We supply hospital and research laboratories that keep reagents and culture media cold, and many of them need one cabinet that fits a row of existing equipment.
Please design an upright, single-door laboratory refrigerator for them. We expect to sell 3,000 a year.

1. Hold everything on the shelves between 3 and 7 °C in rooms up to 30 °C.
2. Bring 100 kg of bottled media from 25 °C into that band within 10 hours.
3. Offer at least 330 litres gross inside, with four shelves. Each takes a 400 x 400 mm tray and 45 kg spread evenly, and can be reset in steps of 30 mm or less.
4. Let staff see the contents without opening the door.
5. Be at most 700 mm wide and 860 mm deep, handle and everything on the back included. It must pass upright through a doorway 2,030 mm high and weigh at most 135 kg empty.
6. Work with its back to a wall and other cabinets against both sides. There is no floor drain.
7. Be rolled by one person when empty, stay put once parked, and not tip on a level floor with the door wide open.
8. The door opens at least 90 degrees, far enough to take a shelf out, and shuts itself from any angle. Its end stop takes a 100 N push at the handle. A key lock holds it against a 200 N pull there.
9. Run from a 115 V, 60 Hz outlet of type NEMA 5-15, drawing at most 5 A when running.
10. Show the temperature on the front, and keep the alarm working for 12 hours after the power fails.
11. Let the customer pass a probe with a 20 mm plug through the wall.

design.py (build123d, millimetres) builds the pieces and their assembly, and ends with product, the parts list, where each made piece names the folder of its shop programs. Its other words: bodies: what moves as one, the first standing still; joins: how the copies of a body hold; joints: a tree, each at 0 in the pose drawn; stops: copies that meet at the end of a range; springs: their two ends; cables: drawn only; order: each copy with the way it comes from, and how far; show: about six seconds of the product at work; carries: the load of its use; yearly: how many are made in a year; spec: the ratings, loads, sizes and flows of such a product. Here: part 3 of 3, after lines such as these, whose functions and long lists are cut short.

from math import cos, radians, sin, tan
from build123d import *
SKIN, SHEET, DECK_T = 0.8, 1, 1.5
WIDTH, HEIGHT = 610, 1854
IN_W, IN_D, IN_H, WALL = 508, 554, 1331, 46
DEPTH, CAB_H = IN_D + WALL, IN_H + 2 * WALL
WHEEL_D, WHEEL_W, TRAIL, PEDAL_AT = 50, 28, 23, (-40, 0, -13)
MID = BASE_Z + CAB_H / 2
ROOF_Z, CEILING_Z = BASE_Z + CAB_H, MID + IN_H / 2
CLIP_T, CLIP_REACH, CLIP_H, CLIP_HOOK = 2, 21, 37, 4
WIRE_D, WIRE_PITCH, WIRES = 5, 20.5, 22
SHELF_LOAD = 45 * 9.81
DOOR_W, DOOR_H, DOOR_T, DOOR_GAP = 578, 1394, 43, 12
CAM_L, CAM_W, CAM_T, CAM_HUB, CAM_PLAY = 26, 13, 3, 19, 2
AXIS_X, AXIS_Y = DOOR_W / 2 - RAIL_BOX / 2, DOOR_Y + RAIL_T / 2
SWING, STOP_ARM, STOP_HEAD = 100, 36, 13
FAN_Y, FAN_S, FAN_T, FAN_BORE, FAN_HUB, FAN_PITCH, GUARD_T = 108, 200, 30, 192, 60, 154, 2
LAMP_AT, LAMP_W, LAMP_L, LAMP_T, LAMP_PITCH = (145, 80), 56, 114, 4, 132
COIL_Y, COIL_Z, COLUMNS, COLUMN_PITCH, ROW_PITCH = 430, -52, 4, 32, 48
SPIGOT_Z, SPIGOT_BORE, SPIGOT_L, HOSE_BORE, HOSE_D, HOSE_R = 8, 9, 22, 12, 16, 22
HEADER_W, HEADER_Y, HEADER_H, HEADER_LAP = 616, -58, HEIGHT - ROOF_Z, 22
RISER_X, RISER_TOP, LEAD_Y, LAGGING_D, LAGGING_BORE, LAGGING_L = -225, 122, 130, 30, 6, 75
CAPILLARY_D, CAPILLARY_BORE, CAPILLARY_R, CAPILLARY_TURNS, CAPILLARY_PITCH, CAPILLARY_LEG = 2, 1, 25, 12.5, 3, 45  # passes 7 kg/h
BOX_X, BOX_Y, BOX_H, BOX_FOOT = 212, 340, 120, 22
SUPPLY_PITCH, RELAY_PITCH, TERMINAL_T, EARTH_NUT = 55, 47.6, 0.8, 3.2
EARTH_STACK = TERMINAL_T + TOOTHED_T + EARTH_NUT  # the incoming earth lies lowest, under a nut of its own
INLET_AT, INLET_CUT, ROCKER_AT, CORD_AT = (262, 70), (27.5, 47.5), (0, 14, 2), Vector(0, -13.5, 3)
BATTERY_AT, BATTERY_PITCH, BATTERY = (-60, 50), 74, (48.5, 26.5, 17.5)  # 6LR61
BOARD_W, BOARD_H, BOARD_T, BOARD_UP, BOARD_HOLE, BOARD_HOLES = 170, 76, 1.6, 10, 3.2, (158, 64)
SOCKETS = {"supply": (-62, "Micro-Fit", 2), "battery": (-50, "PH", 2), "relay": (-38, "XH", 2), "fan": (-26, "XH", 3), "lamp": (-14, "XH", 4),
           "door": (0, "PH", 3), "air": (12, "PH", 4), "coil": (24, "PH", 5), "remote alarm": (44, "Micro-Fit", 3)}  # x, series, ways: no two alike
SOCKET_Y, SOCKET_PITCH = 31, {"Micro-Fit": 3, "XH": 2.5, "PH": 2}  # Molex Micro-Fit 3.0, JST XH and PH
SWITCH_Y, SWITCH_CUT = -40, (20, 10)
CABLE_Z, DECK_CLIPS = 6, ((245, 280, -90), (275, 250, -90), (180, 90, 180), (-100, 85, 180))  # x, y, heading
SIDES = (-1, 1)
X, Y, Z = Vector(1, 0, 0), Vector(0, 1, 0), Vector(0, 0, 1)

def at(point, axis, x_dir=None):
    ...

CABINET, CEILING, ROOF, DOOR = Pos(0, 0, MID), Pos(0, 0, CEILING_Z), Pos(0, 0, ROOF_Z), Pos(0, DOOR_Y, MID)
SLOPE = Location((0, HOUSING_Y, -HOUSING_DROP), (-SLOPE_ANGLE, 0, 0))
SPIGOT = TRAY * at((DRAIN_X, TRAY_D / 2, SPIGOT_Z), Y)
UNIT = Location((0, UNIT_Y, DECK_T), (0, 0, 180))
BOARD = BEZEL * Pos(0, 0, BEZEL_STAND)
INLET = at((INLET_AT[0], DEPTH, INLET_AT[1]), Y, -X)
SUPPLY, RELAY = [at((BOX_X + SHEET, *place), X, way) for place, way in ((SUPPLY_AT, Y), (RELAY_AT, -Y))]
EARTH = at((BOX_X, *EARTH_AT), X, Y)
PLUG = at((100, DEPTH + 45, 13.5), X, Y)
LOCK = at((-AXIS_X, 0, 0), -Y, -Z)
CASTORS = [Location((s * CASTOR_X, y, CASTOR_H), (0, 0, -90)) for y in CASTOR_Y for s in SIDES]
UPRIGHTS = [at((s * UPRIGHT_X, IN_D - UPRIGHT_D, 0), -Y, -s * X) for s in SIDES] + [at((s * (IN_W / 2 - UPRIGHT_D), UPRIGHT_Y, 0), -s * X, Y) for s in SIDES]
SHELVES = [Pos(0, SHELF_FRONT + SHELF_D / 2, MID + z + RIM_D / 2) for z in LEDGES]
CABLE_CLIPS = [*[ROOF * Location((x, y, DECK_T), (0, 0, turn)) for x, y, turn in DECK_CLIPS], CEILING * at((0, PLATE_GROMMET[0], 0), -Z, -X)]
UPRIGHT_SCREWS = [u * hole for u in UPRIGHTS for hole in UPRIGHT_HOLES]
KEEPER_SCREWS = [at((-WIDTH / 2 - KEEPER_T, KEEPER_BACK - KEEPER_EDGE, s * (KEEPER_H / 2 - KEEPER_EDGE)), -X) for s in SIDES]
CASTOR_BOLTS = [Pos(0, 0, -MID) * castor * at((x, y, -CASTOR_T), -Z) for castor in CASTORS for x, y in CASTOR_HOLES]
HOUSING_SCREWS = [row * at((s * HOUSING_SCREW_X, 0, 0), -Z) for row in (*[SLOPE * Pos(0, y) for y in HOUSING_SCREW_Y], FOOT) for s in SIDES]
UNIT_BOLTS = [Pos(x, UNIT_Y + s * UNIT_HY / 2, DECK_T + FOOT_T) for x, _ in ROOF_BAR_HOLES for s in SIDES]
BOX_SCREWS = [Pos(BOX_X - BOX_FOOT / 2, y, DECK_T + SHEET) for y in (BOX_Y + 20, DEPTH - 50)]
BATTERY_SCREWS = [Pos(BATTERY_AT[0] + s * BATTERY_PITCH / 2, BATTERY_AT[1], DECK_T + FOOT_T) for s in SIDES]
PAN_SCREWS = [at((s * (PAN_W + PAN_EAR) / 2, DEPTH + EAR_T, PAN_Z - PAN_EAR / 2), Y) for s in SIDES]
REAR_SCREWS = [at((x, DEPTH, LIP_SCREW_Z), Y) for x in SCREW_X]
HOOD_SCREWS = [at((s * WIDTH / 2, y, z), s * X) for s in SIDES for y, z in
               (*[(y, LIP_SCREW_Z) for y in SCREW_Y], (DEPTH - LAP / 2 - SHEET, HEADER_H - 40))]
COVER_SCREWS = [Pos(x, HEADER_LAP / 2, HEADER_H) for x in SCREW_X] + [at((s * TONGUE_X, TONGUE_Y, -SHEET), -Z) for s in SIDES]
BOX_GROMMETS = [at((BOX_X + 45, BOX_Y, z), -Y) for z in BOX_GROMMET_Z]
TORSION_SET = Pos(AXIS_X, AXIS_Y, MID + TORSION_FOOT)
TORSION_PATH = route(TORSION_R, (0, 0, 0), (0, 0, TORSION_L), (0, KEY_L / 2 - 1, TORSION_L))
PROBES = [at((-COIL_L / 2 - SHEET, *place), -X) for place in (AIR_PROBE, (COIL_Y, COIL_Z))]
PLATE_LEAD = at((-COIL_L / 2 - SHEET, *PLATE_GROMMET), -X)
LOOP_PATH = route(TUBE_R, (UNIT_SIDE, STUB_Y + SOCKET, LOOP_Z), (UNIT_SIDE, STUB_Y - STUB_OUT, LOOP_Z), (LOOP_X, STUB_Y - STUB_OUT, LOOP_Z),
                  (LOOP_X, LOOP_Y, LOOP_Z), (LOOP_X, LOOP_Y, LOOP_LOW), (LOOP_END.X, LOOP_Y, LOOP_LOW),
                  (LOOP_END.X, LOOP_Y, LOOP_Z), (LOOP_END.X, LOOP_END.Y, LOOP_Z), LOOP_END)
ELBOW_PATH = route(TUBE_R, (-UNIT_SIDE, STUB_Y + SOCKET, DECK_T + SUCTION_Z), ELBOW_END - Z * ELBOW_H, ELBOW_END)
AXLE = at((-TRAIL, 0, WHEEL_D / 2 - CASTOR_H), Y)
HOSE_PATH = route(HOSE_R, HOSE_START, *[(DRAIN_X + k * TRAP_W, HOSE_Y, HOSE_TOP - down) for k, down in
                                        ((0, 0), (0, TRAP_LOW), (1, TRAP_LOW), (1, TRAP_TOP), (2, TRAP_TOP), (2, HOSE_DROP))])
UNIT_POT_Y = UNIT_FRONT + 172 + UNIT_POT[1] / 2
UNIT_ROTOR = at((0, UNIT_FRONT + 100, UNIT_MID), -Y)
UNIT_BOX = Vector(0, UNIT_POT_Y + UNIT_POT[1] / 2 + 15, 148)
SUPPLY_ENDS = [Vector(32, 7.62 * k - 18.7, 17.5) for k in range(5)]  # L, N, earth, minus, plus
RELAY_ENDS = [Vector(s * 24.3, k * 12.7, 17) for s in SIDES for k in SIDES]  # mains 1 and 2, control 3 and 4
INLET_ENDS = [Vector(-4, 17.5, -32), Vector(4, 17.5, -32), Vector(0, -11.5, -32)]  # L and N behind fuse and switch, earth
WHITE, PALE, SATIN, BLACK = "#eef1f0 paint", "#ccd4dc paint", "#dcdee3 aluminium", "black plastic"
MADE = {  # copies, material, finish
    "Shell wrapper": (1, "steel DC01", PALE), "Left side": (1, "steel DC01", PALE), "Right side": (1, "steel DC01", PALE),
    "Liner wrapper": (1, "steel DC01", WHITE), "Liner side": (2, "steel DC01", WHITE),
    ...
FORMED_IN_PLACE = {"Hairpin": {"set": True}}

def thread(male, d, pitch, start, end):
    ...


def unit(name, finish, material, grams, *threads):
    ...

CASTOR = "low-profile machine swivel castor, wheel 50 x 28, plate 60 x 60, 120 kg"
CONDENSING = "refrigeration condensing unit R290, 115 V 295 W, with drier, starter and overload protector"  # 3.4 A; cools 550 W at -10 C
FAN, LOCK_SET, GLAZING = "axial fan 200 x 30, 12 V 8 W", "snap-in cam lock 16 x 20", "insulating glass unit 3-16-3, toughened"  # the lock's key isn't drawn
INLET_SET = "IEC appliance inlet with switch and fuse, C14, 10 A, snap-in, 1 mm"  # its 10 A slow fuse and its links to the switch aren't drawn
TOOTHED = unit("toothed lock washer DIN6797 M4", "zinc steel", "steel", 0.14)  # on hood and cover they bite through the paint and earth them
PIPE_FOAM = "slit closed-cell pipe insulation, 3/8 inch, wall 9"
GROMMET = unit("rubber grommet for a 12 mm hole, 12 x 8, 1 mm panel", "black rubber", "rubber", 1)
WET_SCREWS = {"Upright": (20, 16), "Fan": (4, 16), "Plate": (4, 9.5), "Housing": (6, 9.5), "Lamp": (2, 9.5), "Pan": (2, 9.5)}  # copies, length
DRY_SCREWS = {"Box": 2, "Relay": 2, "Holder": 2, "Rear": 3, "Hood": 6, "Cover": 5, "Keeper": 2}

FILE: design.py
CASTOR_BOLT, UNIT_BOLT, HINGE_BOLT, BAR_SCREW, HANDLE_SCREW = [
    f"{name} with thread lock" for name in ("Castor bolt", "Unit bolt", "Hinge bolt", "Stop bar screw", "Handle screw")]

BOUGHT = {  # copies, part
    **{f"{name} screw": (count, {"bought": f"TAPPING 4.2x{length}", "finish": "stainless steel", "material": "stainless steel"})
       for name, (count, length) in WET_SCREWS.items()},
    **{f"{name} screw": (count, {"bought": "TAPPING 4.2x9.5"}) for name, count in DRY_SCREWS.items()},
    **{name: (count, {"bought": size}) for name, count, size in (
        (CASTOR_BOLT, 16, "ISO7380 M6x16"), (UNIT_BOLT, 4, "ISO4762 M8x16"), (HINGE_BOLT, 4, "ISO4762 M6x16"), ("Hinge washer", 3, "ISO7089 M6"),
        ("Stop screw", 1, "ISO4762 M8x12"), ("Stop nut", 1, "ISO4035 M8"), (BAR_SCREW, 2, "ISO7380 M6x25"), (HANDLE_SCREW, 2, "ISO4762 M4x12"),
        ("Supply screw", 2, "ISO7045 M3x3"), ("Earth screw", 1, "ISO7045 M4x12"), ("Earth nut", 2, "ISO4032 M4"), ("Board screw", 4, "TAPPING 2.9x9.5"),
        ("Pin nut", 2, "ISO7040 M8"), ("Pin washer", 2, "ISO7089 M8"), ("Cam clip", 1, "DIN6799 5"), ("Switch magnet", 1, "MAGNET 10x3"))},
    "Insulation": (1, unit("two-part polyurethane resin, foamed in place, rigid, 40 kg/m3", "#e6d9a8 plastic", "polyurethane resin", 6000)),
    "Upright spacer": (20, unit("spacer sleeve 8 x 4.5, 7 long", "stainless steel", "stainless steel", 1.9)),
    "Tray tape": (2, unit("acrylic foam tape 25 x 1", "grey rubber", "foam", 2)),
    "Port plug": (3, unit("blanking plug for a 25 hole", "white rubber", "TPE", 5)),
    "Castor plate": (4, unit(CASTOR, "zinc steel", "steel", 110)), "Castor fork": (4, unit(CASTOR, "zinc steel", "steel", 130)),
    "Castor wheel": (4, unit(CASTOR, BLACK, "PA6", 60)), "Castor pedal": (2, unit(CASTOR, "zinc steel", "steel", 20)),
    "Probe": (2, unit("NTC thermistor probe 10k, 6 x 40, snap-in", "white plastic", "PA6", 3)),
    "Cable grommet": (3, GROMMET), "Loop grommet": (2, GROMMET), "Cable clip": (5, unit("self-adhesive cable clip 7", "white plastic", "PA6", 1)),
    "Suction lagging": (1, unit(PIPE_FOAM, "black foam", "foam", 20)), "Riser lagging": (1, unit(PIPE_FOAM + ", short", "black foam", "foam", 3)),
    "Intake seal": (1, unit("self-adhesive foam strip 10 x 18", "black foam", "foam", 10)),
    "Fan frame": (1, unit(FAN, BLACK, "PBT", 190)), "Fan rotor": (1, unit(FAN, BLACK, "PBT", 90)),
    "Fan guard": (1, unit("wire fan guard 200", "chrome", "steel", 110)),
    "Lamp": (1, unit("LED cabinet lamp 12 V 3 W, IP65", "#b9bdb8 plastic", "PC", 30)),
    "Drain hose": (1, {**unit("wire-reinforced silicone hose 12 x 16", "dark grey rubber", "silicone", 70), "tube": HOSE_D}),
    "Hose clip": (1, unit("hose clip 16", "stainless steel", "stainless steel", 4)),
    "Trap tie": (1, unit("nylon cable tie, 4.8 wide", BLACK, "PA6", 1.45)),
    "Drain clip": (2, unit("push-mount pipe clip 16, for an 8 hole", BLACK, "PA6", 3.2)),
    "Condenser": (1, unit(CONDENSING, "black paint", "steel", 6350)), "Condenser fan": (1, unit(CONDENSING, "aluminium", "aluminium", 120)),
    "Compressor": (1, unit(CONDENSING, "black paint", "steel", 9000)), "Unit pipes": (1, unit(CONDENSING, "copper", "copper", 380)),
    "Starter box": (1, unit(CONDENSING, BLACK, "PBT", 90)),
    "Power supply": (1, unit("enclosed power supply 12 V 25 W, 2.1 A, 78 x 51 x 28", "aluminium", "aluminium", 170,
                             *[thread(False, 3, 0.5, (s * SUPPLY_PITCH / 2, 0, 0), (s * SUPPLY_PITCH / 2, 0, 3)) for s in SIDES])),
    "Compressor relay": (1, unit("solid state relay 25 A, 24 to 380 V AC, control 3 to 32 V DC", BLACK, "PBT", 110)),
    "Earth washer": (2, TOOTHED), "Hood washer": (6, TOOTHED), "Cover washer": (5, TOOTHED),
    "Earth terminal": (2, unit("ring terminal M4", "tin", "copper", 1)),
    "Battery holder": (1, unit("battery holder 9 V, with leads", BLACK, "ABS", 12)),
    "Battery": (1, unit("battery 9 V 6LR61, 0.55 Ah", "dark grey paint", "steel", 46)),
    "Mains inlet": (1, unit(INLET_SET, BLACK, "PA6", 28)), "Mains rocker": (1, unit(INLET_SET, "red plastic", "PA6", 2)),
    "Cord connector": (1, unit("cord set, its IEC C13 connector", BLACK, "PVC", 30)),
    "Mains plug": (1, unit("cord set, its NEMA 5-15P plug", BLACK, "PVC", 40)),
    "Door switch": (1, unit("reed switch, snap-in, 20 x 10", "white plastic", "PA6", 5)),
    "Stile plug": (2, unit("snap-in blanking cap for an 8 hole", "light grey plastic", "PA6", 0.3)),
    "Hinge bush": (2, unit("flanged plain bush 12 x 14 x 15, flange 20, plastic", "dark grey plastic", "PA6", 1.1)),
    "Glass pane": (2, unit(GLAZING, "clear", "glass", 5250)), "Pane spacer": (1, unit(GLAZING, "dark grey paint", "aluminium", 400)),
    "Short magnet strip": (2, unit("flexible magnet strip 10 x 3", "black rubber", "rubber", 60)),
    "Long magnet strip": (2, unit("flexible magnet strip 10 x 3", "black rubber", "rubber", 150)),
    "Lock barrel": (1, unit(LOCK_SET, "chrome", "zinc", 14)),
    "Lock plug": (1, unit(LOCK_SET, "chrome", "zinc", 12)),
}


def every(*names):
    """All copies of these pieces; a name with a number stands for that copy."""
    return [copy for name in names for copy in
            ([name] if name[-1].isdigit() else [f"{name}-{k + 1}" for k in range((MADE | BOUGHT)[name][0])])]


def joined(how, these, those):
    """Copy by copy; the shorter list starts again."""
    a, b = every(*these.split(", ")), every(*those.split(", "))
    return [[a[k % len(a)], b[k % len(b)], how] for k in range(max(len(a), len(b)))]


def put(names, way=None, travel=30, **words):
    step = {"put": [names] if names[0] == "@" else every(*names.split(", ")), **words}
    if isinstance(way, list):
        return step | {"path": [list(move) for move in way]}
    return step | ({"from": list(way), "travel": travel} if way else {})


def screwed(name, places, travel=20):
    """One step for the screws of each direction."""
    ways = {}
    for copy, place in zip(every(name), places):
        ways.setdefault(tuple(round(c, 4) for c in Plane(place).z_dir), []).append(copy)
    return [put(", ".join(copies), way, travel) for way, copies in ways.items()]


def group(name, way, travel, *steps):
    return [{"group": name, "steps": list(steps)}, put(f"@{name}", way, travel)]


def hinge(name, on, moves, place, span=None, **words):
    return {"name": name, "type": "hinge", "on": on, "moves": moves, "at": list(place.position), "axis": list(Plane(place).z_dir),
            **({"range": span} if span else {}), **words}


def spot(place, point=(0, 0, 0), way=Z):
    """A point of a cable and the way it runs there, both given in that place's frame."""
    return (place * Pos(point)).position, (place * Pos(way)).position - place.position


def cable(d, colour, *spots):
    return {"d": d, "finish": f"{colour} plastic", "through": [["cabinet", list(p), list(way)] for p, way in spots]}


def beside(station, k, r=2.2):
    """The k-th of eight cores in a bundle."""
    p, way = station
    return Plane(p, z_dir=way).from_local_coords((r * cos(radians(45 * k)), r * sin(radians(45 * k)))), way


def twin(socket, ends, *run):
    """Two cores from a part to its socket on the board."""
    n, (x, series, _) = 2 * list(SOCKETS).index(socket), SOCKETS[socket]
    return [cable(1.4, colour, ends[k], *[beside(station, n + k) for station in run],
                  spot(ROOF * BOARD, (x + k * SOCKET_PITCH[series], SOCKET_Y, BOARD_T), -Z)) for k, colour in enumerate(("red", "black"))]


def tails(place, point, way, across):
    return [spot(place, Vector(point) + s * across, way) for s in SIDES]


AT_INLET = [spot(ROOF * INLET, end, -Z) for end in INLET_ENDS]
TO_SUPPLY, FROM_SUPPLY = [[spot(ROOF * SUPPLY, end, way) for end in SUPPLY_ENDS] for way in (-Z, Z)]
TO_RELAY, FROM_RELAY = [[spot(ROOF * RELAY, end, way) for end in RELAY_ENDS] for way in (-Z, Z)]
AT_UNIT = [*tails(ROOF * UNIT, UNIT_BOX - 31 * X, X, 5 * Z), spot(ROOF * UNIT, (-60, UNIT_POT_Y + 64, 110), -Y)]
CLIPPED = [spot(clip, (0, 0, CABLE_Z), X) for clip in CABLE_CLIPS]
MAINS_RUN = [spot(ROOF * BOX_GROMMETS[0]), CLIPPED[0], spot(ROOF, (BOX_X, 220, 140), -X)]
BOX_RUN = [spot(ROOF * BOX_GROMMETS[1]), *CLIPPED[1:4]]
COLD_RUN = [spot(CEILING, (RISER_X, LEAD_Y, -8)), spot(ROOF, (RISER_X, LEAD_Y, LAGGING_L - WALL + 5))]  # in a slit lagging, with putty between the cores
EARTH_IN, EARTH_ON = [spot(ROOF * EARTH, (s * 18, 0, SHEET + 2.3 + k * EARTH_STACK), -X) for k, s in enumerate((1, -1))]
CABLES = [
    cable(8, "black", spot(PLUG, (0, 0, 40)), *[spot(Pos(INLET_AT[0], DEPTH + 60, z)) for z in (300, ROOF_Z)],
          spot(ROOF * INLET, CORD_AT + 32 * Z, -Z)),
    cable(2.6, "black", AT_INLET[0], TO_SUPPLY[0]), cable(2.6, "white", AT_INLET[1], TO_SUPPLY[1]), cable(2.6, "black", AT_INLET[0], TO_RELAY[0]),
    cable(2.6, "green", AT_INLET[2], EARTH_IN), cable(2.6, "green", EARTH_ON, TO_SUPPLY[2]),
    *[cable(2.6, colour, start, *[beside(station, 8 * k / 3, 1.8) for station in MAINS_RUN], AT_UNIT[k])
      for k, (colour, start) in enumerate((("black", FROM_RELAY[1]), ("white", AT_INLET[1]), ("green", EARTH_ON)))],
    *twin("supply", FROM_SUPPLY[:2:-1], *BOX_RUN), *twin("relay", FROM_RELAY[2:], *BOX_RUN),
    *twin("battery", tails(ROOF * Pos(*BATTERY_AT, DECK_T), (-27, 0, 10), -X, 6 * Y)),
    *twin("door", tails(ROOF, (0, SWITCH_Y, 13), Z, 3 * X), spot(ROOF, (-80, 0, 60), -X)),
    *twin("fan", tails(CEILING * SLOPE, (-FAN_S / 2, FAN_Y, FAN_T - 4), -X, Y), spot(CEILING * PLATE_LEAD), *COLD_RUN),
    *twin("lamp", tails(CEILING * SLOPE, (*LAMP_AT, 0), Z, Y), CLIPPED[4], spot(CEILING * PLATE_LEAD), *COLD_RUN),
    *twin("air", tails(CEILING * PROBES[0], (0, 0, 4), Z, X), *COLD_RUN),
    *twin("coil", tails(CEILING * PROBES[1], (0, 0, 4), Z, X), spot(CEILING, (RISER_X + 15, 300, COIL_Z), -Y), *COLD_RUN),
]

RAIL_NAMES = "Bottom rail, Top rail, Lock stile, Hinge stile"
CHANNELS, GASKETS, STRIPS = "Short channel, Long channel", "Short gasket, Long gasket", "Short magnet strip, Long magnet strip"
BARS, SLOPE_UP = "Base bar, Roof bar, Hinge bar", Plane(SLOPE).z_dir
JOINS = [
    *joined("weld", "Left side, Right side", "Shell wrapper"), *joined("weld", "Liner side", "Liner wrapper"),  # by spots
    *[[wire, f"Shelf rim-{k // WIRES + 1}", "weld"] for k, wire in enumerate(every("Shelf wire"))],
    *joined("glue", "Shell wrapper, Liner wrapper, Sleeve, Short breaker, Long breaker", "Insulation"),  # the foam itself bonds them
    *joined("glue", BARS, "Shell wrapper"), *joined("glue", "Bezel", "Header cover"),  # by double-sided tape
    *joined("press", "Port plug", "Sleeve-1, Sleeve-1, Insulation"), *joined("press", "Lagging", "Sleeve-3, Sleeve-4, Sleeve-5"),
    *[[f"Shelf rim-{k // 4 + 1}", clip, "rests"] for k, clip in enumerate(every("Shelf clip"))],
    *joined("rests", "Shelf clip", "Upright"),  # hooked into the slots
    *[join for holder in ("Fin pack", "Left plate", "Right plate")
      for join in joined("crimp", "Hairpin", holder)],  # from the inside: laced in loose, then expanded into collars and end plates
    *[join for ends in (("Return bend", "Hairpin-1, Hairpin-2, Hairpin-3"), ("Return bend", "Hairpin-2, Hairpin-3, Hairpin-4"),
                        ("Riser", "Hairpin-1, Hairpin-4"), ("Suction line", "Riser-1, Suction elbow"), ("Suction elbow, Pan loop", "Unit pipes"),
                        ("Reducer", "Riser-2, Pan loop"), ("Reducer", "Capillary"))
      for join in joined("solder", *ends)],  # brazed by torch with silver alloy
    *joined("glue", "Suction lagging, Riser lagging", "Lagging-1, Lagging-2"), *joined("glue", "Intake seal", "Rear panel"), *joined("snap", "Loop grommet", "Rear panel"),
    *joined("snap", "Probe", "Left plate"), *joined("snap", "Cable grommet", "Left plate, Control box, Control box"),
    *joined("glue", "Cable clip", "Deck, Deck, Deck, Deck, Liner wrapper"), *joined("glue", "Tray tape", "Fan housing"),
    *joined("glue", "Tray tape", "Drip tray"), *joined("press", "Drain grommet", "Sleeve-2"),
    *joined("press", "Drain hose", "Drip tray"), *joined("clamp", "Hose clip", "Drain hose"), *joined("tie", "Trap tie", "Drain hose"),
    *joined("snap", "Drain clip", "Shell wrapper"), *joined("clamp", "Drain clip", "Drain hose"),
    *joined("snap", "Mains inlet", "Rear panel"), *joined("snap", "Door switch", "Header cover"),
    *joined("press", "Battery", "Battery holder"), *joined("press", "Cord connector", "Mains inlet"),  # held by their sprung contacts
    *joined("glue", "Corner key, Hinge key", "Bottom rail, Top rail"), *joined("glue", "Corner key", "Lock stile"), *joined("glue", "Hinge key", "Hinge stile"),
    *joined("press", "Hinge bush", "Hinge key"), *joined("glue", CHANNELS, RAIL_NAMES), *joined("glue", CHANNELS, "Glass pane-1"),  # with sealant
    *joined("snap", GASKETS, RAIL_NAMES), *joined("glue", "Switch magnet", "Top rail"), *joined("snap", "Lock barrel, Stile plug", "Lock stile"),
    *joined("weld", "Short gasket", "Long gasket"), *joined("weld", "Short gasket", "Long gasket-2, Long gasket-1"),  # on a hot plate
    *joined("press", STRIPS, GASKETS),  # slid in, and shut in by the welded corners
]
SHELVING = [step for k in range(len(SHELVES)) for step in (
    *[put(f"Shelf clip-{4 * k + n + 1}", [(CLIP_HOOK + 0.5) * Z, 10 * Plane(u).z_dir]) for n, u in enumerate(UPRIGHTS)],
    *group(f"shelf {k + 1}", [10 * Z, -DEPTH * Y], None, put(f"Shelf rim-{k + 1}"), put(", ".join(every("Shelf wire")[k * WIRES:(k + 1) * WIRES]), Z)))]
ORDER = [
    put("Shell wrapper"), put("Base bar", Z), put("Roof bar, Hinge bar", -Z),  # in the shop they are angled in once the shell is welded and coated
    put("Left side", -X, 60), put("Right side", X, 60),
    *group("liner", -Y, DEPTH, put("Liner wrapper"), put("Liner side-1", -X), put("Liner side-2", X)),
    put("Sleeve-1, Sleeve-2", Y, 60), put("Sleeve-3, Sleeve-4, Sleeve-5", Z, 60), put("Short breaker", -Y, 100), put("Long breaker", -Y, 100),
    put("Insulation", in_place="poured"), put("Port plug-1", -Y), put("Port plug-2, Port plug-3", Y),
    put("Cable clip-5", [-100 * Z, -DEPTH * Y]), *screwed("Upright spacer", UPRIGHT_SCREWS), *screwed("Upright", UPRIGHTS), *screwed("Upright screw", UPRIGHT_SCREWS),
    *group("evaporator", [-180 * Z, -DEPTH * Y], None,
           put("Fin pack"), put("Right plate", X), put("Left plate", -X), put("Hairpin", X, 420), put("Return bend", -X), put("Riser", -X),
           put("Probe", -X, 50), put("Cable grommet-1", -X)),
    put("Plate screw", [-180 * Z, -DEPTH * Y]), put("Lagging", Z, 180), put("Deck", Z, 130),
    put("Cable clip-1, Cable clip-2, Cable clip-3, Cable clip-4", Z),
    put("Condenser, Condenser fan, Compressor, Starter box, Unit pipes", Z), *screwed(UNIT_BOLT, UNIT_BOLTS),
    *group("box", Z, 130, put("Control box"), put("Earth screw", -X),
           *[put(f"Earth {name}-{k}", X) for k in (1, 2) for name in ("terminal", "washer", "nut")], put("Cable grommet-2, Cable grommet-3", -Y),
           put("Power supply, Compressor relay", X), put("Supply screw", -X), put("Relay screw", X)),  # the relay lies on thermal paste
    *screwed("Box screw", BOX_SCREWS), put("Pan loop", [-12 * Y, 600 * Z]), put("Reducer", Z), put("Capillary", Z),
    put("Suction elbow", -Y), put("Suction line", Z),  # the circuit is now leak tested, evacuated and charged
    put("Suction lagging", in_place="opened"), put("Riser lagging", -X), put("Evaporating pan", -Z, 80), *screwed("Pan screw", PAN_SCREWS),
    put("Drain grommet-1", -Y), put("Drain grommet-2", Y), put("Drain clip", Y),
    *group("housing", [-100 * Z, -DEPTH * Y], None,
           put("Fan housing"), put("Fan frame, Fan rotor", SLOPE_UP), put("Fan guard, Lamp", -SLOPE_UP), put("Fan screw, Lamp screw", -SLOPE_UP),
           put("Tray tape", Z), put("Drip tray", Z)),
    *screwed("Housing screw", HOUSING_SCREWS), put("Hose clip", [16 * Plane(SPIGOT).z_dir, -100 * Z, -DEPTH * Y]),
    put("Drain hose", in_place="threaded"), put("Trap tie", in_place="tied"),  # the clip hangs on the spigot until the hose is on, and is closed from below
    put("Battery holder", Z), *screwed("Holder screw", BATTERY_SCREWS),
    *group("rear", [8 * Y, 400 * Z], None, put("Rear panel"), put("Intake seal", -Y)), *screwed("Rear screw", REAR_SCREWS),
    put("Loop grommet", Y, 10),  # slit to go round the tube
    put("Mains inlet, Mains rocker", Y, 40),
    put("Upper bracket", Z), put("Hinge washer", Z), put(", ".join(every(HINGE_BOLT)[1:]), Z), put("Hinge pin-2", -Z), put("Pin washer-2", Z), put("Pin nut-2", Z),
    put("Hood", Z, 400), *screwed("Hood washer", HOOD_SCREWS), *screwed("Hood screw", HOOD_SCREWS), put("Battery", [30 * Z, -150 * Y]),
    *group("cover", -Y, 100, put("Header cover"), put("Bezel", Y), put("Controller board", Y), put("Board screw", Y), put("Door switch", -Z)),
    *screwed("Cover washer", COVER_SCREWS), *screwed("Cover screw", COVER_SCREWS), *SHELVING,
    {"group": "bottom rail", "steps": [put("Bottom rail"), put("Corner key-1", -X, 80), put("Hinge key-1", X, 80), put("Hinge bush-1", -Z),
                                       put("Stop bar", -Z), put(BAR_SCREW, -Z)]},
    {"group": "top rail", "steps": [put("Top rail"), put("Corner key-2", -X, 80), put("Hinge key-2", X, 80), put("Hinge bush-2", Z), put("Switch magnet", Z)]},

    {"group": "lock stile", "steps": [put("Lock stile"), put("Lock barrel, Lock plug", -Y), put("Lock cam", [(CAM_T + 2.5) * Y, -30 * X]),
                                      put("Cam clip", -X), put("Handle", -Y), put(HANDLE_SCREW, Y, 60), put("Stile plug", Y)]},
    {"group": "gasket", "steps": [put("Short gasket"), put("Short magnet strip", X, DOOR_W), put("Long gasket", Y), put("Long magnet strip", Z, DOOR_H)]},
    *group("door", [-60 * Z, -100 * Y], None,
           put("Glass pane, Pane spacer"), put("Short channel-1", -Z), put("Short channel-2", Z), put("Long channel-1", -X), put("Long channel-2", X),
           put("@lock stile", -X), put("Hinge stile", X), put("Torsion bar", Z, DOOR_H), put("@bottom rail", -Z, 80), put("@top rail", Z, 80), put("@gasket", Y)),
    # The lower hinge goes in a quarter turn out and is swung to its place, which winds the torsion bar
    *group("lower hinge", -Z, 40, put("Lower bracket"), put("Hinge pin-1, Stop screw", Z), put("Pin washer-1, Stop nut", -Z), put("Pin nut-1", -Z)),
    put(f"{HINGE_BOLT}-1", -Z), put("Castor pad", -Z),
    *[put(f"Castor plate-{k}, Castor fork-{k}, Castor wheel-{k}" + f", Castor pedal-{k}" * (k < 3), -Z) for k in range(1, 5)],
    *screwed(CASTOR_BOLT, CASTOR_BOLTS), put("Keeper", -X), *screwed("Keeper screw", KEEPER_SCREWS), put("Cord connector", Y), put("Mains plug", Z),
]

product = {
    "name": "Glass-door laboratory refrigerator",
    "yearly": 3000,
    "pieces": {**{name: {"folder": name.lower().replace(" ", "_"), "material": material, "finish": finish, **FORMED_IN_PLACE.get(name, {})}
                  for name, (_, material, finish) in MADE.items()},
               **{name: part for name, (_, part) in BOUGHT.items()}},
    "bodies": {
        "cabinet": every("Shell wrapper"),
        "door": every(*f"{RAIL_NAMES}, {CHANNELS}, {GASKETS}, {STRIPS}".split(", "), "Corner key", "Hinge key", "Hinge bush", "Stop bar", BAR_SCREW,
                      "Glass pane", "Pane spacer", "Switch magnet", "Handle", HANDLE_SCREW, "Stile plug", "Lock barrel"),
        "lock": every("Lock plug", "Lock cam", "Cam clip"), "fan": every("Fan rotor"), "condenser fan": every("Condenser fan"), "rocker": every("Mains rocker"),
        **{copy.lower(): [copy] for copy in every("Castor fork", "Castor wheel", "Castor pedal")}},
    "joins": JOINS,
    "joints": [
        hinge("door", "cabinet", "door", Pos(AXIS_X, AXIS_Y, MID), [0, SWING]),
        hinge("lock", "door", "lock", DOOR * LOCK * Rot(180, 0, 0), [0, 90]),
        hinge("fan", "cabinet", "fan", CEILING * SLOPE * Pos(0, FAN_Y)), hinge("condenser fan", "cabinet", "condenser fan", ROOF * UNIT * UNIT_ROTOR),
        hinge("rocker", "cabinet", "rocker", ROOF * INLET * at(ROCKER_AT, -Y), [0, 18]),
        *[hinge(f"swivel {k}", "cabinet", f"castor fork-{k}", p) for k, p in enumerate(CASTORS, 1)],
        *[hinge(f"wheel {k}", f"castor fork-{k}", f"castor wheel-{k}", p * AXLE) for k, p in enumerate(CASTORS, 1)],
        *[hinge(f"brake {k}", f"castor fork-{k}", f"castor pedal-{k}", p * at(PEDAL_AT, -Y), [0, 15]) for k, p in enumerate(CASTORS[:2], 1)]],
    "stops": [{"joint": "door", "at": SWING, "between": ["Stop bar-1", "Stop screw-1"]}],
    # The torsion bar is drawn straight, as it is made; fitted, it is twisted a quarter turn and presses the door shut
    "springs": [{"copy": "Torsion bar-1", "from": ["cabinet", list(TORSION_SET.position)], "to": ["door", list(TORSION_SET * TORSION_PATH @ 1)]}],
    "cables": CABLES,
    "order": ORDER,
    "show": [{"move": {"lock": 90}, "seconds": 0.6}, {"move": {"lock": 0}, "seconds": 0.6}, {"light": True, "seconds": 0.2},
             {"move": {"door": SWING}, "seconds": 1.5}, {"move": {"fan": -1080, "condenser fan": 1080}, "seconds": 1.5, "steady": True},
             {"move": {"door": 0}, "seconds": 1.5}],
    "carries": [{"on": every("Shelf wire"), "newtons": len(SHELVES) * SHELF_LOAD}],
    "spec": {"size": [775, HEADER_W, HEIGHT], "volts": 115, "watts": 350, "loads": [{"in": "Hairpin-1", "bar": 38}],
             "flows": [{"of": "water", "bar": 0, "in": list(HOSE_PATH @ 0), "out": list(HOSE_PATH @ 0.99), "bore": 8},
                       {"of": "propane", "bar": 16, "in": list(ROOF * LOOP_PATH @ 0.01), "out": list(ROOF * ELBOW_PATH @ 0.2), "bore": CAPILLARY_BORE}]},
}
